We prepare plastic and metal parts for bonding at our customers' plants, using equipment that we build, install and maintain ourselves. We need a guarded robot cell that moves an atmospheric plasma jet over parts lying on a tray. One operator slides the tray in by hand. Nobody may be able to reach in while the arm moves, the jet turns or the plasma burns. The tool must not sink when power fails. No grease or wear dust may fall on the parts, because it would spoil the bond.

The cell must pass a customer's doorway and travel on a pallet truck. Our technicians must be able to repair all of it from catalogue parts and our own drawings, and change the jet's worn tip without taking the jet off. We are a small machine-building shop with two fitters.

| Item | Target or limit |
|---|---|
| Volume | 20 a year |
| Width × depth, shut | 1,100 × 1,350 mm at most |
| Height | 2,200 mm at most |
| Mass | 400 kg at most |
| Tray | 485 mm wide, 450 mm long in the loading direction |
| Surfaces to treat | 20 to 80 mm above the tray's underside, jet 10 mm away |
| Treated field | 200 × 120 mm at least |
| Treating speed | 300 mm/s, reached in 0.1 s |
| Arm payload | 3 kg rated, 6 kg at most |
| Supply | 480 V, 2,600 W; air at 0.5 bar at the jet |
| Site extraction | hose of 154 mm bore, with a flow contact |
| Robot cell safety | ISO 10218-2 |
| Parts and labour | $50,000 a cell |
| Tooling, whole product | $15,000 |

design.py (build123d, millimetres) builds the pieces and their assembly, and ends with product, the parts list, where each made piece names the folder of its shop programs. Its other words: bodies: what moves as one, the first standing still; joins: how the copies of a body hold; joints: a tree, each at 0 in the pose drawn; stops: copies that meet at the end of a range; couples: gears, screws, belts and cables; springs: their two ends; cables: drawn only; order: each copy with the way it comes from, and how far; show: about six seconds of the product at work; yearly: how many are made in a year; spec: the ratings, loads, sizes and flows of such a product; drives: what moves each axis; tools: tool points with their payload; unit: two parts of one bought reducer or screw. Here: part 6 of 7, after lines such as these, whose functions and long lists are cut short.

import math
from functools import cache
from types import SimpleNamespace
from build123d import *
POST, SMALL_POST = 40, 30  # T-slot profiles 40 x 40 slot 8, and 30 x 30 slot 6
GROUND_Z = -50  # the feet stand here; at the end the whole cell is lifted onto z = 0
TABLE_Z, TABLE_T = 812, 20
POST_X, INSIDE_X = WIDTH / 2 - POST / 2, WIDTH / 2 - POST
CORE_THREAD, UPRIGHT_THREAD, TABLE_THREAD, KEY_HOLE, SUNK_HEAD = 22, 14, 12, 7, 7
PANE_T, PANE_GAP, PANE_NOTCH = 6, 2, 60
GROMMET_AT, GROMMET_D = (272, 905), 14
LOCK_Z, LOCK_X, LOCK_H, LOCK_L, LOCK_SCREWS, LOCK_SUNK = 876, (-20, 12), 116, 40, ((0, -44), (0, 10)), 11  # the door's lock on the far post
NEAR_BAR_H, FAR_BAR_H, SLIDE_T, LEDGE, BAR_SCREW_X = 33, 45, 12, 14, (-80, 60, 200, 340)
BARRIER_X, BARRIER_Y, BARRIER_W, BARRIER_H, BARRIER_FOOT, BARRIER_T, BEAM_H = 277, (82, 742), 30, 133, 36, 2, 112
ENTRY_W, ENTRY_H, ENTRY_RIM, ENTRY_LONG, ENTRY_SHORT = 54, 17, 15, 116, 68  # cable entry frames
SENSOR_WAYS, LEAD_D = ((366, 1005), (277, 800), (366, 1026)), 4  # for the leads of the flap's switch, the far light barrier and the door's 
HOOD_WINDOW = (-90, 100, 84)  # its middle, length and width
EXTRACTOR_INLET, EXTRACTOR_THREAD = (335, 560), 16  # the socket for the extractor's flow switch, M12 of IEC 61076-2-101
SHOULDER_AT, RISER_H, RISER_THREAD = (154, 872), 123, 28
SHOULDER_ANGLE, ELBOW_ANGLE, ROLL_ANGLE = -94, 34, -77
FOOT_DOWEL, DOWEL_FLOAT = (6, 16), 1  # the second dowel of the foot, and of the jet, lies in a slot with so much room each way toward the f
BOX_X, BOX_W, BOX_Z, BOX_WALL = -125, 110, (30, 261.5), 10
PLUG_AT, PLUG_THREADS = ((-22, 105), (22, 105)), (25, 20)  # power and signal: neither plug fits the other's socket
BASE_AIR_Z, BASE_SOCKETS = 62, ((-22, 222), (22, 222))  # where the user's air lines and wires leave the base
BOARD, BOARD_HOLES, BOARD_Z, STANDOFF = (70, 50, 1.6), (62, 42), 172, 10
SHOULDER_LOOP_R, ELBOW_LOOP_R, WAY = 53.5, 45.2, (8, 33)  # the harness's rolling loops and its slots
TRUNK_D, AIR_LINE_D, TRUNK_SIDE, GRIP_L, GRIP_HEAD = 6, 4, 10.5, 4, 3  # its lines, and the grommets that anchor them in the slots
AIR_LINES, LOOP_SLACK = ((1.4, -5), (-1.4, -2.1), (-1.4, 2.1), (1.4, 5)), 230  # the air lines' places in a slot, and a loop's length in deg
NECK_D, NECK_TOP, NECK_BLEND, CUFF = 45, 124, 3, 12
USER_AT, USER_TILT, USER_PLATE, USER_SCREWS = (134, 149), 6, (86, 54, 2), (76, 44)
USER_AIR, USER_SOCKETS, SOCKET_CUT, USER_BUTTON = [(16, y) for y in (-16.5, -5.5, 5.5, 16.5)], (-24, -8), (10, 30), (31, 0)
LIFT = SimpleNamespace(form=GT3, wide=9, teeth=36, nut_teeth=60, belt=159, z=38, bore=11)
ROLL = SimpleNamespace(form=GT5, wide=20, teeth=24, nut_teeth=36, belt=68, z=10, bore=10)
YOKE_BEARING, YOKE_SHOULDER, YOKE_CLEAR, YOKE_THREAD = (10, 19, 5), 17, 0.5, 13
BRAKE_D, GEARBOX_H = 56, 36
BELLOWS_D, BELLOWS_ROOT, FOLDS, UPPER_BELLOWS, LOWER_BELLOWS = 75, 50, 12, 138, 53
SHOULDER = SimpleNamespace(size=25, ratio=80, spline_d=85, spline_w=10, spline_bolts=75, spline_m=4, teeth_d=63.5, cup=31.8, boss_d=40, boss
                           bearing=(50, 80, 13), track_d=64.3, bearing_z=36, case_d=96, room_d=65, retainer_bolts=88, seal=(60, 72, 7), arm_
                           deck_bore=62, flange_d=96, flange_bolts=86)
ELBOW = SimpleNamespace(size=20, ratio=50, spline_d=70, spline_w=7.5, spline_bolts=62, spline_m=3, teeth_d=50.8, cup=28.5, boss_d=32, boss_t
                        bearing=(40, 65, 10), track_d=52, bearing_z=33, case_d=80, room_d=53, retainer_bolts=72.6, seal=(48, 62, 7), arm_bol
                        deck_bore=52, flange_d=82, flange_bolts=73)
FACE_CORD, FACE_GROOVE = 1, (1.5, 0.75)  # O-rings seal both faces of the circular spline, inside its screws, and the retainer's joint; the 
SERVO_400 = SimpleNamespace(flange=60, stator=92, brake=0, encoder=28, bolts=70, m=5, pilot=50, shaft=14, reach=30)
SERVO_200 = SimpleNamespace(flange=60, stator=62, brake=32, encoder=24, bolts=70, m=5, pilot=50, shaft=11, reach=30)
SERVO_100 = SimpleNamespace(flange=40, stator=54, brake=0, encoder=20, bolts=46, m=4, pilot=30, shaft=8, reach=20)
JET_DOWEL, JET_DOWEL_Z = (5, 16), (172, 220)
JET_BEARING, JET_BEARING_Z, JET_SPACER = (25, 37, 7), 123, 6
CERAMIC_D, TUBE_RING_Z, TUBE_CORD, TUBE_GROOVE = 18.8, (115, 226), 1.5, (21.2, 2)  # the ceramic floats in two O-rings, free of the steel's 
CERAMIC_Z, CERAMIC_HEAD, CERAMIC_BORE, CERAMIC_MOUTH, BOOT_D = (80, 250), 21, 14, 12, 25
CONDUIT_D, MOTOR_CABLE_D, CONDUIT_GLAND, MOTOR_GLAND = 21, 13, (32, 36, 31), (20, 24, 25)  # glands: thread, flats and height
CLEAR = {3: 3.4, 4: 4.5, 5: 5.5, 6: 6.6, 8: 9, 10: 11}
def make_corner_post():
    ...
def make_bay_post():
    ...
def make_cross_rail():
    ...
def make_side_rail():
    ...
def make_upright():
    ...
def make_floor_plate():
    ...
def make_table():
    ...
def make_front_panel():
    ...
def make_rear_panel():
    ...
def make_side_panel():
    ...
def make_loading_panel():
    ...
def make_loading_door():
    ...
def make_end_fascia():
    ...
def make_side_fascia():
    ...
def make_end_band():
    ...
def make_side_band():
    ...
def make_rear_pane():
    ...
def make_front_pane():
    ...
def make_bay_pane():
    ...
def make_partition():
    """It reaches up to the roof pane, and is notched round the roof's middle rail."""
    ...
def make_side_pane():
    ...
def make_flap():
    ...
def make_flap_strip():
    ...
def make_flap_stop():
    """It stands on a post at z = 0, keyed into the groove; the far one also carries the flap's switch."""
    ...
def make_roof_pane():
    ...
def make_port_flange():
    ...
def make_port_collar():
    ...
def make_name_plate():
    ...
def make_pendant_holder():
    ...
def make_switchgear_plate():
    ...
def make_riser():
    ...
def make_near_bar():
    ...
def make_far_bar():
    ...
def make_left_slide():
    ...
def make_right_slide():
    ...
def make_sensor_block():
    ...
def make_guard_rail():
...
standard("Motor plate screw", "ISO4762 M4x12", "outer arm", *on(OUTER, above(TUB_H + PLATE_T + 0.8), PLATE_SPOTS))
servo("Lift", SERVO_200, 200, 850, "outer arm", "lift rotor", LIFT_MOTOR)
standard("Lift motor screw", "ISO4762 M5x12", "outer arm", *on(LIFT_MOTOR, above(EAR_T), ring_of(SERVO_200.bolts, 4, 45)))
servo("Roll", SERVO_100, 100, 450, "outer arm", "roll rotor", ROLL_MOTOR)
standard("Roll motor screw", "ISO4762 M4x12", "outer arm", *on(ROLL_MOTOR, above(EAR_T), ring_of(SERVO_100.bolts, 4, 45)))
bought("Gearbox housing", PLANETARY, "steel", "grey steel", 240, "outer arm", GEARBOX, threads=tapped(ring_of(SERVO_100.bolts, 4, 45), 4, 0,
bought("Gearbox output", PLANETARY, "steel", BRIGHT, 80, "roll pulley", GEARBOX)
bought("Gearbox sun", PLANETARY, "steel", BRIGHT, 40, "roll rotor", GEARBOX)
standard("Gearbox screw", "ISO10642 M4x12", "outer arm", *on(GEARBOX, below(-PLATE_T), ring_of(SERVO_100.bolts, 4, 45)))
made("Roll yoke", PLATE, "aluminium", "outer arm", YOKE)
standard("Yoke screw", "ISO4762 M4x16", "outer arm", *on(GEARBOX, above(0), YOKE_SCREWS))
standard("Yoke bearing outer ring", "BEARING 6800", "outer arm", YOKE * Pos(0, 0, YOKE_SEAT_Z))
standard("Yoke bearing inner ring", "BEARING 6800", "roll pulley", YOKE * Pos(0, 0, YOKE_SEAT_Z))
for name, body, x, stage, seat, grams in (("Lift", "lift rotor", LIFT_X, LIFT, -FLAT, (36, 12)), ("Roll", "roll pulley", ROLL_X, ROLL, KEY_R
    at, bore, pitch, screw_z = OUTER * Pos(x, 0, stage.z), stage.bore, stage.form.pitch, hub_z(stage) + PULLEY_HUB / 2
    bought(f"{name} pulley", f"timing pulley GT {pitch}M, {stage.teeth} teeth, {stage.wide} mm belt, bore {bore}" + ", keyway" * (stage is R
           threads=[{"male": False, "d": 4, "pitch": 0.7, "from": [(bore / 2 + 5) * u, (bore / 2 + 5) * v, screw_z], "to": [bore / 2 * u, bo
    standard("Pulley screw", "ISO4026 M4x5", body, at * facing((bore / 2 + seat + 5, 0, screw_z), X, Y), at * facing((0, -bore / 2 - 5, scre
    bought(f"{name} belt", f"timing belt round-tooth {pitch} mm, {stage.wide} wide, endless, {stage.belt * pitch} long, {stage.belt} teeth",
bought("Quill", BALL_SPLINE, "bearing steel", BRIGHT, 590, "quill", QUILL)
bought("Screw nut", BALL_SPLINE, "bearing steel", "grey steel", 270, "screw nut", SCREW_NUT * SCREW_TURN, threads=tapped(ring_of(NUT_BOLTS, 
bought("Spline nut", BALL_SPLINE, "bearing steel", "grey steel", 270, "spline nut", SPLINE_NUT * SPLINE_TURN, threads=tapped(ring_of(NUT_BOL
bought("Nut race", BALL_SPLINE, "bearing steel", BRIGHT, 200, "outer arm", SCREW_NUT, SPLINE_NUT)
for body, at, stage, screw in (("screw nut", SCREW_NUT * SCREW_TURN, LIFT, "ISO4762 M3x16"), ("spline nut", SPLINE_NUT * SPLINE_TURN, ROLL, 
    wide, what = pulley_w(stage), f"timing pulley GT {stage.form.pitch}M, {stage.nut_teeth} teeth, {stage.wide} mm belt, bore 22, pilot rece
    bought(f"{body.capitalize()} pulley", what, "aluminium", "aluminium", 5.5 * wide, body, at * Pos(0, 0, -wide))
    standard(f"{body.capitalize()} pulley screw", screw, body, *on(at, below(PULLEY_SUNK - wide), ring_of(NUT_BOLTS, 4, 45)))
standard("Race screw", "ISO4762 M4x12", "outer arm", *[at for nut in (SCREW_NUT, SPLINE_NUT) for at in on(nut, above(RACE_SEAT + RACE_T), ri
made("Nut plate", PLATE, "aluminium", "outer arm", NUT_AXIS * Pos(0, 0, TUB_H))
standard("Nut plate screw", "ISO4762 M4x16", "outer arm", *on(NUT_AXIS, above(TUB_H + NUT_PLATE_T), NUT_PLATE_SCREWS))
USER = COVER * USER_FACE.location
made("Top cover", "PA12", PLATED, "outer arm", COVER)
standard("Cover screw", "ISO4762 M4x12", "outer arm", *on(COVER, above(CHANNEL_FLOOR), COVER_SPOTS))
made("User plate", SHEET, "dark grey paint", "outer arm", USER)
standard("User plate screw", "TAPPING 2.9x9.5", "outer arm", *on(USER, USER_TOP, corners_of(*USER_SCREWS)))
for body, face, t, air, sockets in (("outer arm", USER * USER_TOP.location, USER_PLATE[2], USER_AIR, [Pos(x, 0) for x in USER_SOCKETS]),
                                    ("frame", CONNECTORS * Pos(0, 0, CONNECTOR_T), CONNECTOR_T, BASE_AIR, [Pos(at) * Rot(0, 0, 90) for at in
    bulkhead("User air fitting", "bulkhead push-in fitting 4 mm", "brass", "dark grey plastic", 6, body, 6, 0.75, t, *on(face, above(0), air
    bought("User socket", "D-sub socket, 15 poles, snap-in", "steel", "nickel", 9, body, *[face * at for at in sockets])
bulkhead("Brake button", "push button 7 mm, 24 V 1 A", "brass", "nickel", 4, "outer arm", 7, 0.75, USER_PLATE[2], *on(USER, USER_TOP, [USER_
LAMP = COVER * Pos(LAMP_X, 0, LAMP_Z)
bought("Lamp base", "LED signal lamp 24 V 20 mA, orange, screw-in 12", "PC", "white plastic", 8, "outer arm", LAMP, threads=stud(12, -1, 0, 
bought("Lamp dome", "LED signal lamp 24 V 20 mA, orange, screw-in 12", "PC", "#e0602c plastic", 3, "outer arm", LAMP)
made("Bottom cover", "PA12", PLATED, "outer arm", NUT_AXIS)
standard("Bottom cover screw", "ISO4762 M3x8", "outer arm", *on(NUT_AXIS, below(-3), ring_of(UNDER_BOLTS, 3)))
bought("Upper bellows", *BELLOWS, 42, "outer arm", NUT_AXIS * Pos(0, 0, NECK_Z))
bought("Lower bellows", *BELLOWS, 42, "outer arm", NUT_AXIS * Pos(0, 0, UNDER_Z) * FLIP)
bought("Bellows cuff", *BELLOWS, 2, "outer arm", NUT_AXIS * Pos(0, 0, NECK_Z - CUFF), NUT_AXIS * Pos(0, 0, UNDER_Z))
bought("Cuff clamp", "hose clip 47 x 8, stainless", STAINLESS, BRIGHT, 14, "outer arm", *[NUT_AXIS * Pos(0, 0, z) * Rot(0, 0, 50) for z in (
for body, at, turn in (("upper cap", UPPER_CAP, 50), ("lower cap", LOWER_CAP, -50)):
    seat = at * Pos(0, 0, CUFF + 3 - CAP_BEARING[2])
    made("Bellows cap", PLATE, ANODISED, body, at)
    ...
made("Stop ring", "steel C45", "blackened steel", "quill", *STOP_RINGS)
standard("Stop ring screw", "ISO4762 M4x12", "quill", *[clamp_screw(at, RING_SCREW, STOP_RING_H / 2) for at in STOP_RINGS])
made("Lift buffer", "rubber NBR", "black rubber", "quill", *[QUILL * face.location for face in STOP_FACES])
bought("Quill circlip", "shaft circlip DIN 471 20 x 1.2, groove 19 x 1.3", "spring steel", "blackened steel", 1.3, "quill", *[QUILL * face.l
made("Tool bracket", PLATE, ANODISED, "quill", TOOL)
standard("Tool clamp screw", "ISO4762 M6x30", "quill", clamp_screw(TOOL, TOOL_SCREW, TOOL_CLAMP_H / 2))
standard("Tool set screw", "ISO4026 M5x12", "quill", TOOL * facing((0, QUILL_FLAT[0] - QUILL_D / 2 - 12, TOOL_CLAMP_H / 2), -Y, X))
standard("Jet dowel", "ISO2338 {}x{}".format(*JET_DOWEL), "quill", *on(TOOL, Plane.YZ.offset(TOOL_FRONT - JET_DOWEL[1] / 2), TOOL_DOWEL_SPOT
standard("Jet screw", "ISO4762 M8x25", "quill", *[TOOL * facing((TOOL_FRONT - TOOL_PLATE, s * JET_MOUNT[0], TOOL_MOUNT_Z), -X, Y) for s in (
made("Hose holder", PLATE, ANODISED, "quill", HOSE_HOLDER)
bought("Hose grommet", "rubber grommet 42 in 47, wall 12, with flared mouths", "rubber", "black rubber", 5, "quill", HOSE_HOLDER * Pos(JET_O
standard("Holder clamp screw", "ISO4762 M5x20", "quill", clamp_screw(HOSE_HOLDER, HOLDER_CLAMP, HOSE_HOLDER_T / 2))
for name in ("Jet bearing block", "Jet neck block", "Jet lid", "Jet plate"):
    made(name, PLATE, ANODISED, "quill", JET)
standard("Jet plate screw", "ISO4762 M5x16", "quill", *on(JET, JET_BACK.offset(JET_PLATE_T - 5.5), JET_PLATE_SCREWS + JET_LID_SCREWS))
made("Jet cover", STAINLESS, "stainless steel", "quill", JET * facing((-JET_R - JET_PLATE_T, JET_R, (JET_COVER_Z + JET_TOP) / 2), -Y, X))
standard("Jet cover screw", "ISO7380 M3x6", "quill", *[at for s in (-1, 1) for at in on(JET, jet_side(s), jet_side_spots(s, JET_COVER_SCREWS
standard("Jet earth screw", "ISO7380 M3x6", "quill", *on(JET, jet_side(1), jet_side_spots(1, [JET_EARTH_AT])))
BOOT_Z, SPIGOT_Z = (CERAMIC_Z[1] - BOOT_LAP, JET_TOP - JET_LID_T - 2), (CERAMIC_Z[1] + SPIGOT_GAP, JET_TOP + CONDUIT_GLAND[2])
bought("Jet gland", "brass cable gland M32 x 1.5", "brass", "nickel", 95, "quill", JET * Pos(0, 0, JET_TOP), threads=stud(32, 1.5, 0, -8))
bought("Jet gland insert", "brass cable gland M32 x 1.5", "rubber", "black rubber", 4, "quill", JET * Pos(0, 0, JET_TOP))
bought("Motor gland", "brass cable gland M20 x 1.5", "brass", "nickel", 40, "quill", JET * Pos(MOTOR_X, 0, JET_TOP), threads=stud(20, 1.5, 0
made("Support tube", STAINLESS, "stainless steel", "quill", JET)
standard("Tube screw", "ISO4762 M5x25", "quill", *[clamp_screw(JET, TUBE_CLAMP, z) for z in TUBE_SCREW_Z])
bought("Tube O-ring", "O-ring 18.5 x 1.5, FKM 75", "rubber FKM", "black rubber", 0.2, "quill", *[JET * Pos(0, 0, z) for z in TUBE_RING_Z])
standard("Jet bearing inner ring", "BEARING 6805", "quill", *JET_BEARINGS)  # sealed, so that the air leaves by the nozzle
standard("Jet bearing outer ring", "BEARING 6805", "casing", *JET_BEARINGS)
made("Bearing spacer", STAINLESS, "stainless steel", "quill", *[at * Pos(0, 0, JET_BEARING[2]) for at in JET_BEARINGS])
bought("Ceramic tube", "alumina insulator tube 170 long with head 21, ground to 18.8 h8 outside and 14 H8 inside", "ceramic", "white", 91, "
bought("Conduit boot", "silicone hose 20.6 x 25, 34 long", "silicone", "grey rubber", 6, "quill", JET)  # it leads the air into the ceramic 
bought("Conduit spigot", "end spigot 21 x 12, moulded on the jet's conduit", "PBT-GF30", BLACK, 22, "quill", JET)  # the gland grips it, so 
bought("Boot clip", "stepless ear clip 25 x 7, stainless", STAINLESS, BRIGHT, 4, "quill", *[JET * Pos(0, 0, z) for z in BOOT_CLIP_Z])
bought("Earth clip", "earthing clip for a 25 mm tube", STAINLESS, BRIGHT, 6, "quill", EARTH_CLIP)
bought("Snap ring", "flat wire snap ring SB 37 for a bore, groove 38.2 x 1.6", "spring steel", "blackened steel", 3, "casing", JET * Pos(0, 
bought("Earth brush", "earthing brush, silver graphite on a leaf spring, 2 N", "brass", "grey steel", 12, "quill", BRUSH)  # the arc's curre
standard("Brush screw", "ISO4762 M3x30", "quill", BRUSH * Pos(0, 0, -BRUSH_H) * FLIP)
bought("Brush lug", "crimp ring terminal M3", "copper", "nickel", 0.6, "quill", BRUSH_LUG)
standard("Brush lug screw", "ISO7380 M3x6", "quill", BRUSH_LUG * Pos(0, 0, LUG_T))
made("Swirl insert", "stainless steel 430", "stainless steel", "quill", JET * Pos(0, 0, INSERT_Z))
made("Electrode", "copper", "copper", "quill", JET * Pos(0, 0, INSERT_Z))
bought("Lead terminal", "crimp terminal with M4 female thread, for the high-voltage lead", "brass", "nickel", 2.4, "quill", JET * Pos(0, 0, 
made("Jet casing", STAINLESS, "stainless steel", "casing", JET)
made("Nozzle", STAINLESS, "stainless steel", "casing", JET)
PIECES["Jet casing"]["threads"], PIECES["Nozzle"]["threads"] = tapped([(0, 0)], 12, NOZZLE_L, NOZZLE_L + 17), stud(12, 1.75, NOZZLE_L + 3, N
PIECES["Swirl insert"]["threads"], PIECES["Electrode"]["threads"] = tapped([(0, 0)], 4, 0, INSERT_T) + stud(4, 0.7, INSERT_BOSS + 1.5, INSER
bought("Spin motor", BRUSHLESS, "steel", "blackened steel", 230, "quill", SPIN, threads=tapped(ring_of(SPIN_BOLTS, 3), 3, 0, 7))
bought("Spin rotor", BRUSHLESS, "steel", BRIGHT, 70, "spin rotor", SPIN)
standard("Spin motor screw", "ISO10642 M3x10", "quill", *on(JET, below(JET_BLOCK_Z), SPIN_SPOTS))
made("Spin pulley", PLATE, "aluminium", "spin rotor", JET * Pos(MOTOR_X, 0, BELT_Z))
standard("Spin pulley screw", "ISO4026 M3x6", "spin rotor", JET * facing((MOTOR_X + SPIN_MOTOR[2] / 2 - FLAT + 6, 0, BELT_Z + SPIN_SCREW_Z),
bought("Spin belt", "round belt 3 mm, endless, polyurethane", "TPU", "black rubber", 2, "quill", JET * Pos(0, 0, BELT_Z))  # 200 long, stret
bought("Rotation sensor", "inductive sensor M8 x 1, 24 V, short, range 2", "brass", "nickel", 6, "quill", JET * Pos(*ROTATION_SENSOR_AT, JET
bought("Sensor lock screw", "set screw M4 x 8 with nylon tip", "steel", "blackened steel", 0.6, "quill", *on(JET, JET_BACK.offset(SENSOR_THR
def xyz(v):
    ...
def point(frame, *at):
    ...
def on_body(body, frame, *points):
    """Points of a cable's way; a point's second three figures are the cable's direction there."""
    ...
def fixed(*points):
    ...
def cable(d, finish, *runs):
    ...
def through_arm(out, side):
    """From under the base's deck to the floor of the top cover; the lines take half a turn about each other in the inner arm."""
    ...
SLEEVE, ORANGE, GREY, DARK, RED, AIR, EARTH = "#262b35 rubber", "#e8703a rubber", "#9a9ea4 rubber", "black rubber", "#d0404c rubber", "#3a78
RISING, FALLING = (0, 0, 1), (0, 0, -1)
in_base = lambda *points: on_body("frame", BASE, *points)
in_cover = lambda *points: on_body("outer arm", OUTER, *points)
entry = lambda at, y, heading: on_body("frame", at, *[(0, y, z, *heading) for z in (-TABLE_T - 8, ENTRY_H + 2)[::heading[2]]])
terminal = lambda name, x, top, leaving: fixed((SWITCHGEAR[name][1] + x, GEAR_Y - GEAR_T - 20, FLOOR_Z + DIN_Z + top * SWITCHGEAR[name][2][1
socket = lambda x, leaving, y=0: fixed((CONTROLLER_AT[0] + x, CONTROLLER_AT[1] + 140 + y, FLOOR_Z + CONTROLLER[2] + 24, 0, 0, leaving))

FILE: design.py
for name, way, end in (("Reset", [(300, 260, 560), (120, 830, 320), (50, 915, 290)], terminal("Safety relay", 18, -1, -1)), ("Start", [(280, 300, 540), (100, 650, 380)], socket(-100, -1, -15))):
    cable(5, GREY, on_body("frame", PLACES[f"{name} button"][0], (0, 0, -BUTTON_DEPTH, *FALLING)), fixed(*way), end)
cable(LEAD_D, DARK, on_body("frame", BARRIERS[0], (BARRIER_FOOT - BARRIER_T - 6, 0, BEAM_H, -1, 0, 0)), fixed((262, 52, 900), (240, 78, 860)), entry(SHORT_ENTRY, 10, FALLING), fixed((200, 240, 600), (90, 640, 360)), socket(-90, -1, -15))
cable(LEAD_D, DARK, on_body("frame", BARRIERS[1], (BARRIER_FOOT - BARRIER_T - 6, 0, BEAM_H, -1, 0, 0)), fixed((277, 795, 890), (*SENSOR_WAYS[1], TABLE_Z + 5, *FALLING), (*SENSOR_WAYS[1], TABLE_Z - TABLE_T - 5, *FALLING),
      (110, 730, 400)), socket(-90, -1, 5))
cable(LEAD_D, GREY, on_body("frame", TRAY_SENSORS[0], (-12, 0, 10, -1, 0, 0)), fixed((-168, 196, 872), (-186, 240, 830), (-190, 370, 835), (-180, 425, 858)), entry(LONG_ENTRIES[0], 7, FALLING), fixed((-100, 470, 600), (70, 660, 380)), socket(-90, -1, -5))
cable(LEAD_D, GREY, on_body("frame", TRAY_SENSORS[1], (-12, 0, 10, -1, 0, 0)), fixed((-180, 590, 826), (-190, 500, 838), (-190, 440, 846), (-178, 408, 854)), entry(LONG_ENTRIES[0], -18, FALLING), fixed((-90, 450, 600), (60, 660, 390)), socket(-100, -1, -5))
cable(LEAD_D, DARK, fixed((POST_X + LOCK_X[0], SENSOR_WAYS[2][1], TABLE_Z + 22, -1, 0, 0), (*SENSOR_WAYS[2], TABLE_Z + 8, *FALLING), (*SENSOR_WAYS[2], TABLE_Z - TABLE_T - 5, *FALLING), (330, 980, 690), (70, 905, 550)),
      terminal("Safety relay", -13, 1, -1))
cable(5, GREY, terminal("Safety relay", 0, -1, 1), fixed((35, 900, 300), (100, 790, 330)), socket(-40, -1))

# From the controller through the hood to the arm; each trunk sheds its cores socket by socket
HOOD_WAY = (HOOD_WINDOW[0] - SHOULDER_AT[0], TABLE_Z - TABLE_T - 8 - TABLE_Z - RISER_H)
for (y, z), x, d, finish in zip(PLUG_AT, (10, 60), (12, 9), (ORANGE, GREY)):
    cable(d, finish, socket(x, 1), fixed((60, 800, 520)), in_base((HOOD_WAY[0], -y, HOOD_WAY[1], *RISING), (HOOD_WAY[0], -y, z - 68, *RISING), (BOX_X - CONNECTOR_T - 48, -y, z, 1, 0, 0)))
POWER_IN, SIGNAL_IN = ((BOX_X + 11, -y, z, 1, 0, 0) for y, z in PLUG_AT)
BOARD_FACE = BOX_X + STANDOFF + BOARD[2] + 7
cable(6, ORANGE, in_base(POWER_IN, (-50, 32, 100), (0, 44, 100), (35, 30, 118), (35, -5, 131, 0, -1, 0)))
cable(TRUNK_D, ORANGE, in_base(POWER_IN, (-50, 28, 120), (-5, 44, 148), (38, 34, 174)), through_arm(0, TRUNK_SIDE), in_cover((-44, -11, 85), (-35, -11, 130, *RISING)))
cable(6, GREY, in_base(SIGNAL_IN, (-82, -20, 135), (BOARD_FACE, -20, BOARD_Z - 15, -1, 0, 0)))
cable(4, GREY, in_base((BOARD_FACE, 0, BOARD_Z - 15, 1, 0, 0), (-62, -18, 135), (-20, -42, 105), (22, -36, 100), (29, -7, 103, 0, 1, 0)))
LOWER_FORK, UPPER_FORK = in_base((-10, -44, 163, 1, -0.2, 0)), in_cover((-44, 12, 115, *RISING))
cable(TRUNK_D, GREY, in_base((BOARD_FACE, 20, BOARD_Z - 15, 1, 0, 0), (-55, -15, 160)), LOWER_FORK, in_base((38, -34, 176)), through_arm(0, -TRUNK_SIDE), UPPER_FORK, in_cover((-42, 12, 150), (-32.5, 4, 167, 1, -0.6, 0.8)))
# The user's lines pass straight through: the cores of each socket in the base join the grey trunk at its lower fork, and leave it at the upper for a socket on the cover
for k, ((y, z), x) in enumerate(zip(BASE_SOCKETS, USER_SOCKETS)):
    cable(3.5, GREY, in_base((BOX_X - CONNECTOR_T + 9, -y, z, 1, 0, 0), (-92, -10 - y / 2, 200), (-55, -26 - 4 * k, 172)), LOWER_FORK)
    cable(3.5, GREY, UPPER_FORK, in_cover((-44, 18 + 4 * k, 165, *RISING), (-22, 12 + 4 * k, 189, 1, 0, 0), (80, 12 + 4 * k, 186, 1, 0, 0)), on_body("outer arm", USER, (x, 6 + 6 * k, USER_PLATE[2] - 9, *RISING)))
for (out, side), (x, y) in zip(AIR_LINES, USER_AIR):
    cable(AIR_LINE_D, AIR, in_base((BOX_X - CONNECTOR_T + 11, y, BASE_AIR_Z, 1, 0, 0), (20, y / 2, BASE_AIR_Z, 1, 0, 0), (SHOULDER_LOOP_R + out, side, 100, *RISING)), through_arm(out, side),
          in_cover((-50 - out, -side, 165, *RISING), (-26, -0.4 * y, 190, 1, 0, 0), (70, -0.4 * y, 180, 1, 0, 0), (130, -y, 176, 1, 0, 0)), on_body("outer arm", USER, (x, -y, USER_PLATE[2] - 11, *RISING)))
LIFT_SOCKET, ROLL_SOCKET = LIFT_X + SERVO_200.flange / 2 + 5, ROLL_X + SERVO_100.flange / 2 + 5
cable(5, ORANGE, in_cover((-36, -5, 140, 0, 1, 0), (-35, 20, 138), (-12, 36, 135), (45, 34, 120), (100, 37, 112), (LIFT_SOCKET, 18, 110, 0, -1, 0)))
cable(4, ORANGE, in_cover((LIFT_SOCKET, 5, 112, 0, -1, 0), (LIFT_SOCKET + 3, -14, 115), (140, -28, 120), (165, -27, 128), (ROLL_SOCKET + 1, -12, 132), (ROLL_SOCKET, 3.3, 133, 0, 1, 0)))
cable(3, ORANGE, in_cover((LIFT_SOCKET, 11, 116, *RISING), (LIFT_SOCKET + 1, 9, 128), (LIFT_X + BRAKE_D / 2 - 1, 7, 138, -1, 0, 0)))
cable(4, GREY, in_cover((-29, 7, 170, 0, 1, 0), (-8, 32, 170), (45, 32, 166), (98, 29, 163), (LIFT_SOCKET - 6, 7, 163, 0, -1, 0)))
cable(3, GREY, in_cover((LIFT_SOCKET - 6, -7, 163, 0, -1, 0), (132, -22, 156), (160, -24, 154), (ROLL_SOCKET - 5, -7, 157, 0, 1, 0)))
for y, finish in ((-1.5, RED), (1.5, DARK)):
    cable(1.5, finish, in_cover((ROLL_SOCKET - 2.5, y, 156, 1, 0, 0), (184, y, 148), (193, y, 145)), on_body("outer arm", LAMP, (0, y, -22, *RISING)))
    cable(1.5, finish, in_cover((ROLL_SOCKET - 6 + y, 7, 157, 0, 1, 0), (171 + y, 14, 167)), on_body("outer arm", USER, (USER_BUTTON[0] + y, USER_BUTTON[1], USER_PLATE[2] - 12, *RISING)))

# ================================================================ On its feet
def standing(at):
    """A point of the drawing, in the cell that stands on z = 0."""
    x, y, z = at
    return xyz((x, y, z - GROUND_Z))


for places in PLACES.values():
    places[:] = [Pos(0, 0, -GROUND_Z) * place for place in places]

if __name__ == "__main__":
    assembly = Compound(children=[
        PLACES["Floor plate"][0] * make_floor_plate(),  # Floor plate-1
        *laid_out("Levelling foot", make_levelling_foot()),  # Levelling foot
        *laid_out("Corner post", make_corner_post()),  # Corner post
        *laid_out("Post screw", make_screw("ISO4762 M8x30")),  # Post screw
        *laid_out("Post cap", make_post_cap()),  # Post cap
        *laid_out("Cross rail", make_cross_rail()),  # Cross rail
        *laid_out("Side rail", make_side_rail()),  # Side rail
        *laid_out("Cross rail screw", make_screw("ISO7380 M8x20")),  # Cross rail screw
        *laid_out("Side rail screw", make_screw("ISO7380 M8x20")),  # Side rail screw
        PLACES["Table"][0] * make_table(),  # Table-1
        *laid_out("Table screw", make_screw("ISO10642 M6x30")),  # Table screw
        *laid_out("Bay post", make_bay_post()),  # Bay post
        *laid_out("Bay post screw", make_screw("ISO10642 M8x40")),  # Bay post screw
        *laid_out("Angle bracket", make_angle_bracket(POST)),  # Angle bracket
        *laid_out("Bracket cap", make_bracket_cap(POST)),  # Bracket cap
        *laid_out("Bracket screw", make_screw("ISO7380 M6x16")),  # Bracket screw
        *laid_out("Small bracket", make_angle_bracket(SMALL_POST)),  # Small bracket
        *laid_out("Small bracket cap", make_bracket_cap(SMALL_POST)),  # Small bracket cap
        *laid_out("Small bracket screw", make_screw("ISO7380 M5x16")),  # Small bracket screw
        *laid_out("Upright bracket screw", make_screw("ISO7380 M5x30")),  # Upright bracket screw
        PLACES["Front panel"][0] * make_front_panel(),  # Front panel-1
        PLACES["Rear panel"][0] * make_rear_panel(),  # Rear panel-1
        PLACES["Side panel"][0] * make_side_panel(),  # Side panel-1
        PLACES["Loading panel"][0] * make_loading_panel(),  # Loading panel-1
        PLACES["Reset button"][0] * make_push_button(),  # Reset button-1
        PLACES["Reset button nut"][0] * make_lock_nut(22, 27),  # Reset button nut-1
        PLACES["Start button"][0] * make_push_button(),  # Start button-1
        PLACES["Start button nut"][0] * make_lock_nut(22, 27),  # Start button nut-1
        *laid_out("Panel screw", make_screw("ISO7380 M6x14")),  # Panel screw
        *laid_out("End fascia", make_end_fascia()),  # End fascia
        *laid_out("Side fascia", make_side_fascia()),  # Side fascia
        *laid_out("End band", make_end_band()),  # End band
        *laid_out("Side band", make_side_band()),  # Side band
        *laid_out("Band screw", make_screw("ISO10642 M6x20")),  # Band screw
        PLACES["Front pane"][0] * make_front_pane(),  # Front pane-1
        PLACES["Rear pane"][0] * make_rear_pane(),  # Rear pane-1
        *laid_out("Bay pane", make_bay_pane()),  # Bay pane
        PLACES["Partition"][0] * make_partition(),  # Partition-1
        PLACES["Side pane"][0] * make_side_pane(),  # Side pane-1
        *laid_out("Panel block", make_panel_block()),  # Panel block
        *laid_out("Pane screw", make_screw("ISO7380 M6x16")),  # Pane screw
        PLACES["Grommet"][0] * make_grommet(GROMMET_D, 9, PANE_T),  # Grommet-1
        PLACES["Flap"][0] * make_flap(),  # Flap-1
        PLACES["Flap strip"][0] * make_flap_strip(),  # Flap strip-1
        *laid_out("Strip washer", bush(*WASHER_M5)),  # Strip washer
        *laid_out("Strip screw", make_screw("ISO7380 M5x12")),  # Strip screw
        *laid_out("Fixed hinge leaf", make_hinge_leaf(True)),  # Fixed hinge leaf
        *laid_out("Hinge screw", make_screw("ISO7380 M5x18")),  # Hinge screw
        *laid_out("Hinge washer", bush(*WASHER_M5)),  # Hinge washer
        *laid_out("Hinge nut", make_nylon_insert_nut()),  # Hinge nut
        PLACES["Flap switch"][0] * make_flap_switch(),  # Flap switch-1
        *laid_out("Switch screw", make_screw("ISO4762 M4x25")),  # Switch screw
        *laid_out("Moving hinge leaf", make_hinge_leaf(False)),  # Moving hinge leaf
        PLACES["Flap magnet"][0] * make_flap_magnet(),  # Flap magnet-1
        *laid_out("Magnet screw", make_screw("ISO7380 M4x12")),  # Magnet screw
        *laid_out("Flap stop", make_flap_stop()),  # Flap stop
        *laid_out("Flap stop screw", make_screw("ISO4762 M6x40")),  # Flap stop screw
        *laid_out("Flap buffer", make_flap_buffer()),  # Flap buffer
        *laid_out("Flap catch", make_flap_catch()),  # Flap catch
        *laid_out("Flap strike", make_flap_strike()),  # Flap strike
        *laid_out("Strike washer", bush(*WASHER_M5)),  # Strike washer
        *laid_out("Strike nut", make_nylon_insert_nut()),  # Strike nut
        PLACES["Loading door"][0] * make_loading_door(),  # Loading door-1
        *laid_out("Fixed door leaf", make_fixed_door_leaf()),  # Fixed door leaf
        *laid_out("Moving door leaf", make_moving_door_leaf()),  # Moving door leaf
        *laid_out("Door hinge screw", make_screw("ISO7380 M5x16")),  # Door hinge screw
        *laid_out("Door nut", make_nylon_insert_nut()),  # Door nut
        PLACES["Door handle"][0] * make_door_handle(),  # Door handle-1
        *laid_out("Handle screw", make_screw("ISO7380 M4x12")),  # Handle screw
        PLACES["Door actuator"][0] * make_door_actuator(),  # Door actuator-1
        *laid_out("Actuator screw", make_screw("ISO7380 M4x10")),  # Actuator screw
        PLACES["Guard lock"][0] * make_guard_lock(),  # Guard lock-1
        *laid_out("Lock screw", make_screw("ISO4762 M6x40")),  # Lock screw
        PLACES["Roof pane"][0] * make_roof_pane(),  # Roof pane-1
        *laid_out("Roof sleeve", make_flanged_sleeve(PANE_T)),  # Roof sleeve

        *laid_out("Roof screw", make_screw("ISO7380 M6x18")),  # Roof screw
        PLACES["Port flange"][0] * make_port_flange(),  # Port flange-1
        PLACES["Port collar"][0] * make_port_collar(),  # Port collar-1
        *laid_out("Port washer", bush(*WASHER_M5)),  # Port washer
        *laid_out("Port screw", make_screw("ISO7380 M5x18")),  # Port screw
        *laid_out("Port nut", make_nylon_insert_nut()),  # Port nut
        PLACES["Stop box"][0] * make_stop_box(),  # Stop box-1
        PLACES["Stop lid"][0] * make_stop_lid(),  # Stop lid-1
        PLACES["Stop button"][0] * make_stop_button(),  # Stop button-1
        PLACES["Stop gland"][0] * make_gland(16, 22, 22, 9, 3),  # Stop gland-1
        *laid_out("Stop box screw", make_screw("ISO7380 M6x14")),  # Stop box screw
        PLACES["Pendant holder"][0] * make_pendant_holder(),  # Pendant holder-1
        *laid_out("Holder screw", make_screw("ISO7380 M6x14")),  # Holder screw
        PLACES["Pendant"][0] * make_pendant(),  # Pendant-1
        PLACES["Pendant button"][0] * make_pendant_button(),  # Pendant button-1
        PLACES["Name plate"][0] * make_name_plate(),  # Name plate-1
        PLACES["Name plate screw"][0] * make_screw("ISO7380 M6x12"),  # Name plate screw-1
        PLACES["Hanger link"][0] * make_hanger_link(),  # Hanger link-1
        PLACES["Hanger washer"][0] * bush(18, 6.4, (0, 1.6)),  # Hanger washer-1
        PLACES["Hanger screw"][0] * make_screw("ISO7380 M6x16"),  # Hanger screw-1
        PLACES["Hanger spring"][0] * make_hanger_spring(),  # Hanger spring-1
        PLACES["Hose sling"][0] * make_hose_sling(SLING_TAB, SLING_EYE),  # Hose sling-1
        *laid_out("Slot nut", make_slot_nut()),  # Slot nut
        PLACES["Riser"][0] * make_riser(),  # Riser-1
        *laid_out("Riser screw", make_screw("ISO4762 M10x45")),  # Riser screw
        PLACES["Near bar"][0] * make_near_bar(),  # Near bar-1
        PLACES["Far bar"][0] * make_far_bar(),  # Far bar-1
        *laid_out("Bar sleeve", make_flanged_sleeve(NEAR_BAR_H - SUNK_HEAD)),  # Bar sleeve
        *laid_out("Bar screw", make_screw("ISO4762 M6x40")),  # Bar screw
        PLACES["Left slide"][0] * make_left_slide(),  # Left slide-1
        PLACES["Right slide"][0] * make_right_slide(),  # Right slide-1
        *laid_out("Slide screw", make_screw("ISO10642 M6x30")),  # Slide screw
        PLACES["Sensor block"][0] * make_sensor_block(),  # Sensor block-1
        *laid_out("Sensor block screw", make_screw("ISO4762 M6x60")),  # Sensor block screw
        *laid_out("Tray sensor", make_tray_sensor()),  # Tray sensor
        *laid_out("Tray sensor screw", make_screw("ISO4762 M3x25")),  # Tray sensor screw
        *laid_out("Upright", make_upright()),  # Upright
        *laid_out("Upright screw", make_screw("ISO10642 M6x30")),  # Upright screw
        PLACES["Guard rail"][0] * make_guard_rail(),  # Guard rail-1
        *laid_out("Guard screw", make_screw("ISO10642 M6x16")),  # Guard screw
        *laid_out("Barrier bracket", make_barrier_bracket()),  # Barrier bracket
        *laid_out("Barrier gusset", make_barrier_gusset()),  # Barrier gusset
        *laid_out("Barrier screw", make_screw("ISO7380 M5x12")),  # Barrier screw
        *laid_out("Barrier head", make_barrier_head()),  # Barrier head
        *laid_out("Barrier head nut", make_lock_nut(4, 8)),  # Barrier head nut
        *laid_out("Long entry frame", make_entry_frame(ENTRY_LONG)),  # Long entry frame
        PLACES["Hose entry insert"][0] * make_entry_insert(ENTRY_LONG, HOSE_INSERT),  # Hose entry insert-1
        PLACES["Bay entry insert"][0] * make_entry_insert(ENTRY_LONG, BAY_INSERT),  # Bay entry insert-1
        *laid_out("Lead bush", make_grommet(CLEAR[8], LEAD_D, TABLE_T)),  # Lead bush
        PLACES["Short entry frame"][0] * make_entry_frame(ENTRY_SHORT),  # Short entry frame-1
        PLACES["Short entry insert"][0] * make_entry_insert(ENTRY_SHORT, SHORT_INSERT),  # Short entry insert-1
        *laid_out("Entry screw", make_screw("ISO4762 M5x20")),  # Entry screw
        PLACES["Generator"][0] * make_generator(),  # Generator-1
        PLACES["Generator door"][0] * make_generator_door(),  # Generator door-1
        *laid_out("Generator plug", make_generator_plug()),  # Generator plug
        *laid_out("Unit screw", make_screw("ISO4762 M6x16")),  # Unit screw
        PLACES["Hood roof"][0] * make_hood_roof(),  # Hood roof-1
        *laid_out("Hood side", make_hood_side()),  # Hood side
        *laid_out("Hood foot screw", make_screw("ISO7380 M5x10")),  # Hood foot screw
        PLACES["Power transformer"][0] * make_transformer(),  # Power transformer-1
        PLACES["High-voltage unit"][0] * make_hv_unit(),  # High-voltage unit-1
        PLACES["Robot controller"][0] * make_controller(),  # Robot controller-1
        PLACES["Switchgear plate"][0] * make_switchgear_plate(),  # Switchgear plate-1
        PLACES["Top-hat rail"][0] * make_din_rail(),  # Top-hat rail-1
        PLACES["Breaker"][0] * make_din_unit(*SWITCHGEAR["Breaker"][2]),  # Breaker-1
        PLACES["Secondary breaker"][0] * make_din_unit(*SWITCHGEAR["Secondary breaker"][2]),  # Secondary breaker-1
        PLACES["Contactor"][0] * make_din_unit(*SWITCHGEAR["Contactor"][2]),  # Contactor-1
        PLACES["Safety relay"][0] * make_din_unit(*SWITCHGEAR["Safety relay"][2]),  # Safety relay-1
        PLACES["Power supply"][0] * make_din_unit(*SWITCHGEAR["Power supply"][2]),  # Power supply-1
        PLACES["Terminal strip"][0] * make_din_unit(*SWITCHGEAR["Terminal strip"][2]),  # Terminal strip-1
        PLACES["Air set"][0] * make_air_set(),  # Air set-1
        *laid_out("Air set screw", make_screw("ISO7380 M5x14")),  # Air set screw
        *laid_out("Air set nut", make_nylon_insert_nut()),  # Air set nut
        *laid_out("Switchgear screw", make_screw("ISO7380 M5x14")),  # Switchgear screw
        *laid_out("Switchgear nut", make_nylon_insert_nut()),  # Switchgear nut
        PLACES["Mains gland"][0] * make_gland(20, 24, 26, 12, 10),  # Mains gland-1
        PLACES["Mains gland nut"][0] * make_lock_nut(20, 26),  # Mains gland nut-1
        PLACES["Isolator"][0] * make_isolator(),  # Isolator-1
        PLACES["Isolator handle"][0] * make_isolator_handle(),  # Isolator handle-1
        *laid_out("Isolator screw", make_screw("ISO7380 M4x14")),  # Isolator screw
        *laid_out("Earth stud", make_weld_stud()),  # Earth stud
        *laid_out("Earth lug", make_ring_terminal(5)),  # Earth lug
        *laid_out("Earth nut", make_nylon_insert_nut()),  # Earth nut
        *laid_out("Earth screw", make_screw("ISO7380 M5x10")),  # Earth screw
        PLACES["Air fitting"][0] * make_bulkhead(14, 18, 16, 20),  # Air fitting-1
        PLACES["Air fitting nut"][0] * make_lock_nut(14, 18),  # Air fitting nut-1
        PLACES["Valve gland"][0] * make_gland(12, 15, 20, LEAD_D, 8),  # Valve gland-1
        PLACES["Valve gland nut"][0] * make_lock_nut(12, 17),  # Valve gland nut-1
        PLACES["Extractor socket"][0] * make_bulkhead(EXTRACTOR_THREAD, 20, 15, 10),  # Extractor socket-1
        PLACES["Extractor socket nut"][0] * make_lock_nut(EXTRACTOR_THREAD, 20),  # Extractor socket nut-1
        PLACES["Base"][0] * make_base(),  # Base-1
        *laid_out("Foot screw", make_screw("ISO4762 M10x35")),  # Foot screw
        *laid_out("Foot dowel", make_dowel(*FOOT_DOWEL)),  # Foot dowel
        PLACES["Hatch"][0] * make_hatch(),  # Hatch-1
        *laid_out("Hatch screw", make_screw("ISO7380 M3x8")),  # Hatch screw
        *laid_out("Hood screw", make_screw("ISO7380 M4x8")),  # Hood screw
        PLACES["Connector plate"][0] * make_connector_plate(),  # Connector plate-1
        *laid_out("Connector plate screw", make_screw("ISO4762 M4x12")),  # Connector plate screw
        PLACES["Arm connector"][0] * make_bulkhead(PLUG_THREADS[0], 30, 48, 14),  # Arm connector-1
        PLACES["Arm connector nut"][0] * make_lock_nut(PLUG_THREADS[0], 30),  # Arm connector nut-1
        PLACES["Signal connector"][0] * make_bulkhead(PLUG_THREADS[1], 24, 48, 14),  # Signal connector-1
        PLACES["Signal connector nut"][0] * make_lock_nut(PLUG_THREADS[1], 24),  # Signal connector nut-1
        *laid_out("Standoff", make_standoff()),  # Standoff
        *laid_out("Standoff screw", make_screw("ISO7380 M3x8")),  # Standoff screw
        PLACES["Battery board"][0] * make_battery_board(),  # Battery board-1
        *laid_out("Board screw", make_screw("ISO7045 M3x6")),  # Board screw
        *laid_out("Stop bolt", make_screw("ISO4762 M12x20")),  # Stop bolt
        PLACES["Shoulder stop block"][0] * make_shoulder_stop_block(),  # Shoulder stop block-1
        *laid_out("Stop block screw", make_screw("ISO4762 M10x25")),  # Stop block screw
        *laid_out("Stop bumper", make_stop_bumper()),  # Stop bumper
        *laid_out("Harness grommet", make_harness_grommet()),  # Harness grommet
        PLACES["Elbow stop block"][0] * make_elbow_stop_block(),  # Elbow stop block-1
        PLACES["Shoulder circular spline"][0] * make_circular_spline(SHOULDER),  # Shoulder circular spline-1
        PLACES["Shoulder flexspline"][0] * make_flexspline(SHOULDER),  # Shoulder flexspline-1
        PLACES["Shoulder wave generator"][0] * make_wave_generator(SHOULDER),  # Shoulder wave generator-1
        *laid_out("Wave generator screw", make_screw("ISO4026 M5x8")),  # Wave generator screw
        PLACES["Shoulder bearing outer ring"][0] * make_roller_ring(SHOULDER, True),  # Shoulder bearing outer ring-1
        PLACES["Shoulder bearing inner ring"][0] * make_roller_ring(SHOULDER, False),  # Shoulder bearing inner ring-1
        PLACES["Shoulder housing"][0] * make_shoulder_housing(),  # Shoulder housing-1
        PLACES["Shoulder hub"][0] * make_shoulder_hub(),  # Shoulder hub-1
        PLACES["Shoulder friction shim"][0] * make_friction_shim(SHOULDER),  # Shoulder friction shim-1
        PLACES["Shoulder retainer"][0] * make_shoulder_retainer(),  # Shoulder retainer-1
        PLACES["Shoulder cup washer"][0] * make_shoulder_cup_washer(),  # Shoulder cup washer-1
        PLACES["Shoulder motor flange"][0] * make_shoulder_motor_flange(),  # Shoulder motor flange-1
        PLACES["Shoulder lip seal"][0] * make_lip_seal(SHOULDER),  # Shoulder lip seal-1
        PLACES["Shoulder O-ring"][0] * make_o_ring(SHOULDER.deck_bore / 2 - 1, 2),  # Shoulder O-ring-1
        *laid_out("Shoulder spline O-ring", make_o_ring(spline_seal_r(SHOULDER), FACE_CORD)),  # Shoulder spline O-ring
        PLACES["Shoulder retainer O-ring"][0] * make_o_ring(retainer_seal_r(SHOULDER), FACE_CORD),  # Shoulder retainer O-ring-1
        *laid_out("Shoulder spline screw", make_screw("ISO10642 M4x35")),  # Shoulder spline screw
        *laid_out("Shoulder cup screw", make_screw("ISO4762 M4x16")),  # Shoulder cup screw
        *laid_out("Shoulder arm screw", make_screw("ISO4762 M5x25")),  # Shoulder arm screw
        PLACES["Shoulder seal ring"][0] * make_shoulder_seal_ring(),  # Shoulder seal ring-1
        PLACES["Shoulder load washer"][0] * make_shoulder_load_washer(),  # Shoulder load washer-1
        *laid_out("Shoulder dowel", make_dowel(*SHOULDER.dowel)),  # Shoulder dowel
        *laid_out("Shoulder retainer screw", make_screw("ISO4762 M3x16")),  # Shoulder retainer screw
        *laid_out("Shoulder flange screw", make_screw("ISO4762 M4x16")),  # Shoulder flange screw
        *laid_out("Shoulder motor screw", make_screw("ISO4762 M5x14")),  # Shoulder motor screw
        PLACES["Elbow circular spline"][0] * make_circular_spline(ELBOW),  # Elbow circular spline-1
        PLACES["Elbow flexspline"][0] * make_flexspline(ELBOW),  # Elbow flexspline-1
        PLACES["Elbow wave generator"][0] * make_wave_generator(ELBOW),  # Elbow wave generator-1
        PLACES["Elbow bearing outer ring"][0] * make_roller_ring(ELBOW, True),  # Elbow bearing outer ring-1
        PLACES["Elbow bearing inner ring"][0] * make_roller_ring(ELBOW, False),  # Elbow bearing inner ring-1
        PLACES["Elbow housing"][0] * make_elbow_housing(),  # Elbow housing-1
        PLACES["Elbow hub"][0] * make_elbow_hub(),  # Elbow hub-1
        PLACES["Elbow friction shim"][0] * make_friction_shim(ELBOW),  # Elbow friction shim-1
        PLACES["Elbow retainer"][0] * make_elbow_retainer(),  # Elbow retainer-1
        PLACES["Elbow cup washer"][0] * make_elbow_cup_washer(),  # Elbow cup washer-1
        PLACES["Elbow motor flange"][0] * make_elbow_motor_flange(),  # Elbow motor flange-1
        PLACES["Elbow lip seal"][0] * make_lip_seal(ELBOW),  # Elbow lip seal-1
        PLACES["Elbow O-ring"][0] * make_o_ring(ELBOW.deck_bore / 2 - 1, 2),  # Elbow O-ring-1
        *laid_out("Elbow spline O-ring", make_o_ring(spline_seal_r(ELBOW), FACE_CORD)),  # Elbow spline O-ring
        PLACES["Elbow retainer O-ring"][0] * make_o_ring(retainer_seal_r(ELBOW), FACE_CORD),  # Elbow retainer O-ring-1
        *laid_out("Elbow spline screw", make_screw("ISO4762 M3x25")),  # Elbow spline screw
        *laid_out("Elbow cup screw", make_screw("ISO4762 M3x12")),  # Elbow cup screw
        *laid_out("Elbow arm screw", make_screw("ISO4762 M4x25")),  # Elbow arm screw
        PLACES["Elbow seal ring"][0] * make_elbow_seal_ring(),  # Elbow seal ring-1
        PLACES["Elbow load washer"][0] * make_elbow_load_washer(),  # Elbow load washer-1
        *laid_out("Elbow dowel", make_dowel(*ELBOW.dowel)),  # Elbow dowel
        *laid_out("Elbow retainer screw", make_screw("ISO4762 M3x16")),  # Elbow retainer screw
        *laid_out("Elbow flange screw", make_screw("ISO4762 M4x16")),  # Elbow flange screw
        *laid_out("Elbow motor screw", make_screw("ISO4762 M5x14")),  # Elbow motor screw
        PLACES["Shoulder stator"][0] * make_servo_stator(SERVO_400),  # Shoulder stator-1
        PLACES["Shoulder encoder"][0] * make_servo_encoder(SERVO_400),  # Shoulder encoder-1
        PLACES["Shoulder rotor"][0] * make_servo_rotor(SERVO_400),  # Shoulder rotor-1
        PLACES["Elbow stator"][0] * make_servo_stator(SERVO_400),  # Elbow stator-1
        PLACES["Elbow encoder"][0] * make_servo_encoder(SERVO_400),  # Elbow encoder-1
        PLACES["Elbow rotor"][0] * make_servo_rotor(SERVO_400),  # Elbow rotor-1
        PLACES["Inner arm"][0] * make_inner_arm(),  # Inner arm-1
        PLACES["Shoulder skirt"][0] * make_shoulder_skirt(),  # Shoulder skirt-1
        *laid_out("Skirt screw", make_screw("ISO4762 M4x12")),  # Skirt screw
        *laid_out("Arm end cap", make_arm_end_cap()),  # Arm end cap
        *laid_out("Arm lid", make_arm_lid()),  # Arm lid
        *laid_out("Cap screw", make_screw("ISO4762 M3x12")),  # Cap screw
        *laid_out("Lid screw", make_screw("ISO7380 M3x10")),  # Lid screw
        PLACES["Outer arm"][0] * make_outer_arm(),  # Outer arm-1
        PLACES["Lift motor plate"][0] * make_lift_motor_plate(),  # Lift motor plate-1
        PLACES["Roll motor plate"][0] * make_roll_motor_plate(),  # Roll motor plate-1
        *laid_out("Motor plate washer", bush(9, 4.3, (0, 0.8))),  # Motor plate washer
        *laid_out("Motor plate screw", make_screw("ISO4762 M4x12")),  # Motor plate screw
        PLACES["Lift stator"][0] * make_servo_stator(SERVO_200),  # Lift stator-1
        PLACES["Lift encoder"][0] * make_servo_encoder(SERVO_200),  # Lift encoder-1
        PLACES["Lift rotor"][0] * make_servo_rotor(SERVO_200),  # Lift rotor-1
        PLACES["Brake body"][0] * make_brake_body(),  # Brake body-1
        PLACES["Brake disc"][0] * make_brake_disc(),  # Brake disc-1
        *laid_out("Lift motor screw", make_screw("ISO4762 M5x12")),  # Lift motor screw
        PLACES["Roll stator"][0] * make_servo_stator(SERVO_100),  # Roll stator-1
        PLACES["Roll encoder"][0] * make_servo_encoder(SERVO_100),  # Roll encoder-1
        PLACES["Roll rotor"][0] * make_servo_rotor(SERVO_100),  # Roll rotor-1
        *laid_out("Roll motor screw", make_screw("ISO4762 M4x12")),  # Roll motor screw
        PLACES["Gearbox housing"][0] * make_gearbox_housing(),  # Gearbox housing-1
        PLACES["Gearbox output"][0] * make_gearbox_output(),  # Gearbox output-1
        PLACES["Gearbox sun"][0] * make_gearbox_sun(),  # Gearbox sun-1
        *laid_out("Gearbox screw", make_screw("ISO10642 M4x12")),  # Gearbox screw
        PLACES["Roll yoke"][0] * make_roll_yoke(),  # Roll yoke-1
        *laid_out("Yoke screw", make_screw("ISO4762 M4x16")),  # Yoke screw
        PLACES["Yoke bearing outer ring"][0] * bearing_ring(YOKE_BEARING, True),  # Yoke bearing outer ring-1
        PLACES["Yoke bearing inner ring"][0] * bearing_ring(YOKE_BEARING, False),  # Yoke bearing inner ring-1
        PLACES["Lift pulley"][0] * make_motor_pulley(LIFT),  # Lift pulley-1
        *laid_out("Pulley screw", make_screw("ISO4026 M4x5")),  # Pulley screw
        PLACES["Lift belt"][0] * make_belt(LIFT),  # Lift belt-1
        PLACES["Roll pulley"][0] * make_motor_pulley(ROLL),  # Roll pulley-1
        PLACES["Roll belt"][0] * make_belt(ROLL),  # Roll belt-1
        PLACES["Quill"][0] * make_quill(),  # Quill-1
        PLACES["Screw nut"][0] * make_quill_nut(False),  # Screw nut-1
        PLACES["Spline nut"][0] * make_quill_nut(True),  # Spline nut-1
        *laid_out("Nut race", make_nut_race()),  # Nut race
        PLACES["Screw nut pulley"][0] * make_nut_pulley(LIFT, 0),  # Screw nut pulley-1
        *laid_out("Screw nut pulley screw", make_screw("ISO4762 M3x16")),  # Screw nut pulley screw
        PLACES["Spline nut pulley"][0] * make_nut_pulley(ROLL, ROLL_ANGLE - mesh_angle(ROLL, True)),  # Spline nut pulley-1
        *laid_out("Spline nut pulley screw", make_screw("ISO4762 M3x25")),  # Spline nut pulley screw
        *laid_out("Race screw", make_screw("ISO4762 M4x12")),  # Race screw
        PLACES["Nut plate"][0] * make_nut_plate(),  # Nut plate-1
        *laid_out("Nut plate screw", make_screw("ISO4762 M4x16")),  # Nut plate screw
        PLACES["Top cover"][0] * make_top_cover(),  # Top cover-1
        *laid_out("Cover screw", make_screw("ISO4762 M4x12")),  # Cover screw
        PLACES["User plate"][0] * make_user_plate(),  # User plate-1
        *laid_out("User plate screw", make_screw("TAPPING 2.9x9.5")),  # User plate screw
        *laid_out("User air fitting", make_bulkhead(6, 8, 15, 11)),  # User air fitting
        *laid_out("User air fitting nut", make_lock_nut(6, 8)),  # User air fitting nut
        *laid_out("User socket", make_user_socket()),  # User socket
        PLACES["Brake button"][0] * make_brake_button(),  # Brake button-1
        PLACES["Brake button nut"][0] * make_lock_nut(7, 9),  # Brake button nut-1
        PLACES["Lamp base"][0] * make_lamp_base(),  # Lamp base-1
        PLACES["Lamp dome"][0] * make_lamp_dome(),  # Lamp dome-1
        PLACES["Bottom cover"][0] * make_bottom_cover(),  # Bottom cover-1
        *laid_out("Bottom cover screw", make_screw("ISO4762 M3x8")),  # Bottom cover screw
        PLACES["Upper bellows"][0] * make_bellows(UPPER_BELLOWS),  # Upper bellows-1
        PLACES["Lower bellows"][0] * make_bellows(LOWER_BELLOWS),  # Lower bellows-1
        *laid_out("Bellows cuff", bush(NECK_D + 2, NECK_D - 0.4, (0, CUFF))),  # Bellows cuff
        *laid_out("Cuff clamp", make_cuff_clamp()),  # Cuff clamp
        *laid_out("Bellows cap", make_bellows_cap()),  # Bellows cap
        *laid_out("Cuff band", make_cuff_clamp()),  # Cuff band
        *laid_out("Cap bearing outer ring", bearing_ring(CAP_BEARING, True)),  # Cap bearing outer ring
        *laid_out("Cap bearing inner ring", bearing_ring(CAP_BEARING, False)),  # Cap bearing inner ring
        *laid_out("Cap sleeve", make_cap_sleeve()),  # Cap sleeve
        *laid_out("Cap sleeve screw", make_screw("ISO4026 M3x6")),  # Cap sleeve screw
        *laid_out("Stop ring", make_stop_ring()),  # Stop ring
        *laid_out("Stop ring screw", make_screw("ISO4762 M4x12")),  # Stop ring screw
        *laid_out("Lift buffer", make_lift_buffer()),  # Lift buffer
        *laid_out("Quill circlip", make_circlip_ring()),  # Quill circlip
        PLACES["Tool bracket"][0] * make_tool_bracket(),  # Tool bracket-1
        PLACES["Tool clamp screw"][0] * make_screw("ISO4762 M6x30"),  # Tool clamp screw-1
        PLACES["Tool set screw"][0] * make_screw("ISO4026 M5x12"),  # Tool set screw-1
        *laid_out("Jet dowel", make_dowel(*JET_DOWEL)),  # Jet dowel
        *laid_out("Jet screw", make_screw("ISO4762 M8x25")),  # Jet screw
        PLACES["Hose holder"][0] * make_hose_holder(),  # Hose holder-1
        PLACES["Hose grommet"][0] * make_hose_grommet(),  # Hose grommet-1
        PLACES["Holder clamp screw"][0] * make_screw("ISO4762 M5x20"),  # Holder clamp screw-1
        PLACES["Jet bearing block"][0] * make_jet_bearing_block(),  # Jet bearing block-1
        PLACES["Jet neck block"][0] * make_jet_neck_block(),  # Jet neck block-1
        PLACES["Jet lid"][0] * make_jet_lid(),  # Jet lid-1
        PLACES["Jet plate"][0] * make_jet_plate(),  # Jet plate-1
        *laid_out("Jet plate screw", make_screw("ISO4762 M5x16")),  # Jet plate screw
        PLACES["Jet cover"][0] * make_jet_cover(),  # Jet cover-1
        *laid_out("Jet cover screw", make_screw("ISO7380 M3x6")),  # Jet cover screw
        PLACES["Jet earth screw"][0] * make_screw("ISO7380 M3x6"),  # Jet earth screw-1
        PLACES["Jet gland"][0] * make_jet_gland(),  # Jet gland-1
        PLACES["Jet gland insert"][0] * make_jet_gland_insert(),  # Jet gland insert-1
        PLACES["Motor gland"][0] * make_gland(*MOTOR_GLAND, MOTOR_CABLE_D, 8),  # Motor gland-1
        PLACES["Support tube"][0] * make_support_tube(),  # Support tube-1
        *laid_out("Tube screw", make_screw("ISO4762 M5x25")),  # Tube screw
        *laid_out("Tube O-ring", make_o_ring((CERAMIC_D + TUBE_GROOVE[0]) / 4, TUBE_CORD)),  # Tube O-ring
        *laid_out("Jet bearing inner ring", bearing_ring(JET_BEARING, False)),  # Jet bearing inner ring
        *laid_out("Jet bearing outer ring", bearing_ring(JET_BEARING, True)),  # Jet bearing outer ring
        *laid_out("Bearing spacer", make_bearing_spacer()),  # Bearing spacer
        PLACES["Ceramic tube"][0] * make_ceramic_tube(),  # Ceramic tube-1
        PLACES["Conduit boot"][0] * bush(BOOT_D, CERAMIC_HEAD - 0.4, BOOT_Z),  # Conduit boot-1
        PLACES["Conduit spigot"][0] * make_conduit_spigot(),  # Conduit spigot-1
        *laid_out("Boot clip", make_boot_clip()),  # Boot clip
        PLACES["Earth clip"][0] * make_earth_clip(),  # Earth clip-1
        PLACES["Snap ring"][0] * make_snap_ring(),  # Snap ring-1
        PLACES["Earth brush"][0] * make_earth_brush(),  # Earth brush-1
        PLACES["Brush screw"][0] * make_screw("ISO4762 M3x30"),  # Brush screw-1
        PLACES["Brush lug"][0] * make_ring_terminal(3),  # Brush lug-1
        PLACES["Brush lug screw"][0] * make_screw("ISO7380 M3x6"),  # Brush lug screw-1
        PLACES["Swirl insert"][0] * make_swirl_insert(),  # Swirl insert-1
        PLACES["Electrode"][0] * make_electrode(),  # Electrode-1
        PLACES["Lead terminal"][0] * make_lead_terminal(),  # Lead terminal-1
        PLACES["Jet casing"][0] * make_jet_casing(),  # Jet casing-1
        PLACES["Nozzle"][0] * make_nozzle(),  # Nozzle-1
        PLACES["Spin motor"][0] * make_spin_motor(),  # Spin motor-1
        PLACES["Spin rotor"][0] * make_spin_rotor(),  # Spin rotor-1
        *laid_out("Spin motor screw", make_screw("ISO10642 M3x10")),  # Spin motor screw
        PLACES["Spin pulley"][0] * make_spin_pulley(),  # Spin pulley-1
        PLACES["Spin pulley screw"][0] * make_screw("ISO4026 M3x6"),  # Spin pulley screw-1
        PLACES["Spin belt"][0] * make_round_belt(),  # Spin belt-1
        PLACES["Rotation sensor"][0] * make_rotation_sensor(),  # Rotation sensor-1
        PLACES["Sensor lock screw"][0] * make_screw("ISO4026 M4x8"),  # Sensor lock screw-1
    ])


# ================================================================ Order of assembly
def each(name, *numbers):
    return [f"{name}-{n}" for n in numbers or range(1, len(PLACES[name]) + 1)]


def one(*names):
    return [f"{name}-1" for name in names]


def place_of(copy):
    name, number = copy.rsplit("-", 1)
    return Pos(0, 0, GROUND_Z) * PLACES[name][int(number) - 1]  # as drawn, before the cell was lifted


def axis_of(copy, way=Z):
    return point(place_of(copy), *way) - place_of(copy).position


def first(*copies):
    return [{"put": list(copies)}]


def put(copies, way, travel):
    return [{"put": copies, "from": xyz(way), "travel": travel}]


def along_own(copies, travel=None, way=Z):
    """Each copy comes along an axis of its own, a screw by its length."""
    ways = {}
    for copy in copies:
        ways.setdefault(tuple(xyz(axis_of(copy, way))), []).append(copy)
    travel = travel or float(PIECES[copies[0].rsplit("-", 1)[0]]["bought"].split("x")[-1]) + 3
    return [step for heading, alike in ways.items() for step in put(alike, heading, travel)]


def screws(name, *numbers):
    return along_own(each(name, *numbers))


def unit(name, steps, way, travel):
    return [{"group": name, "steps": steps}] + put([f"@{name}"], way, travel)


def wound(*copies):
    return [{"put": [copy], "in_place": "wound"} for copy in copies]


def where(name, test):
    return [copy for copy in each(name) if test(place_of(copy).position, axis_of(copy))]


def rail(kind, number, way, travel):
    ends = (2 * number - 1, 2 * number)
    return unit(f"{kind.lower()} {number}", first(f"{kind}-{number}") + screws(f"{kind} screw", *ends), way, travel)


in_post = lambda at, out: abs(axis_of_groove[tuple(xyz(at))].Z) > 0.5
axis_of_groove = {tuple(xyz(place_of(nut).position)): axis_of(nut, Y) for nut in each("Slot nut")}
level_nuts = lambda z, test: where("Slot nut", lambda at, out: not in_post(at, out) and abs(at.Z - z) <= POST / 2 + 1 and test(at))
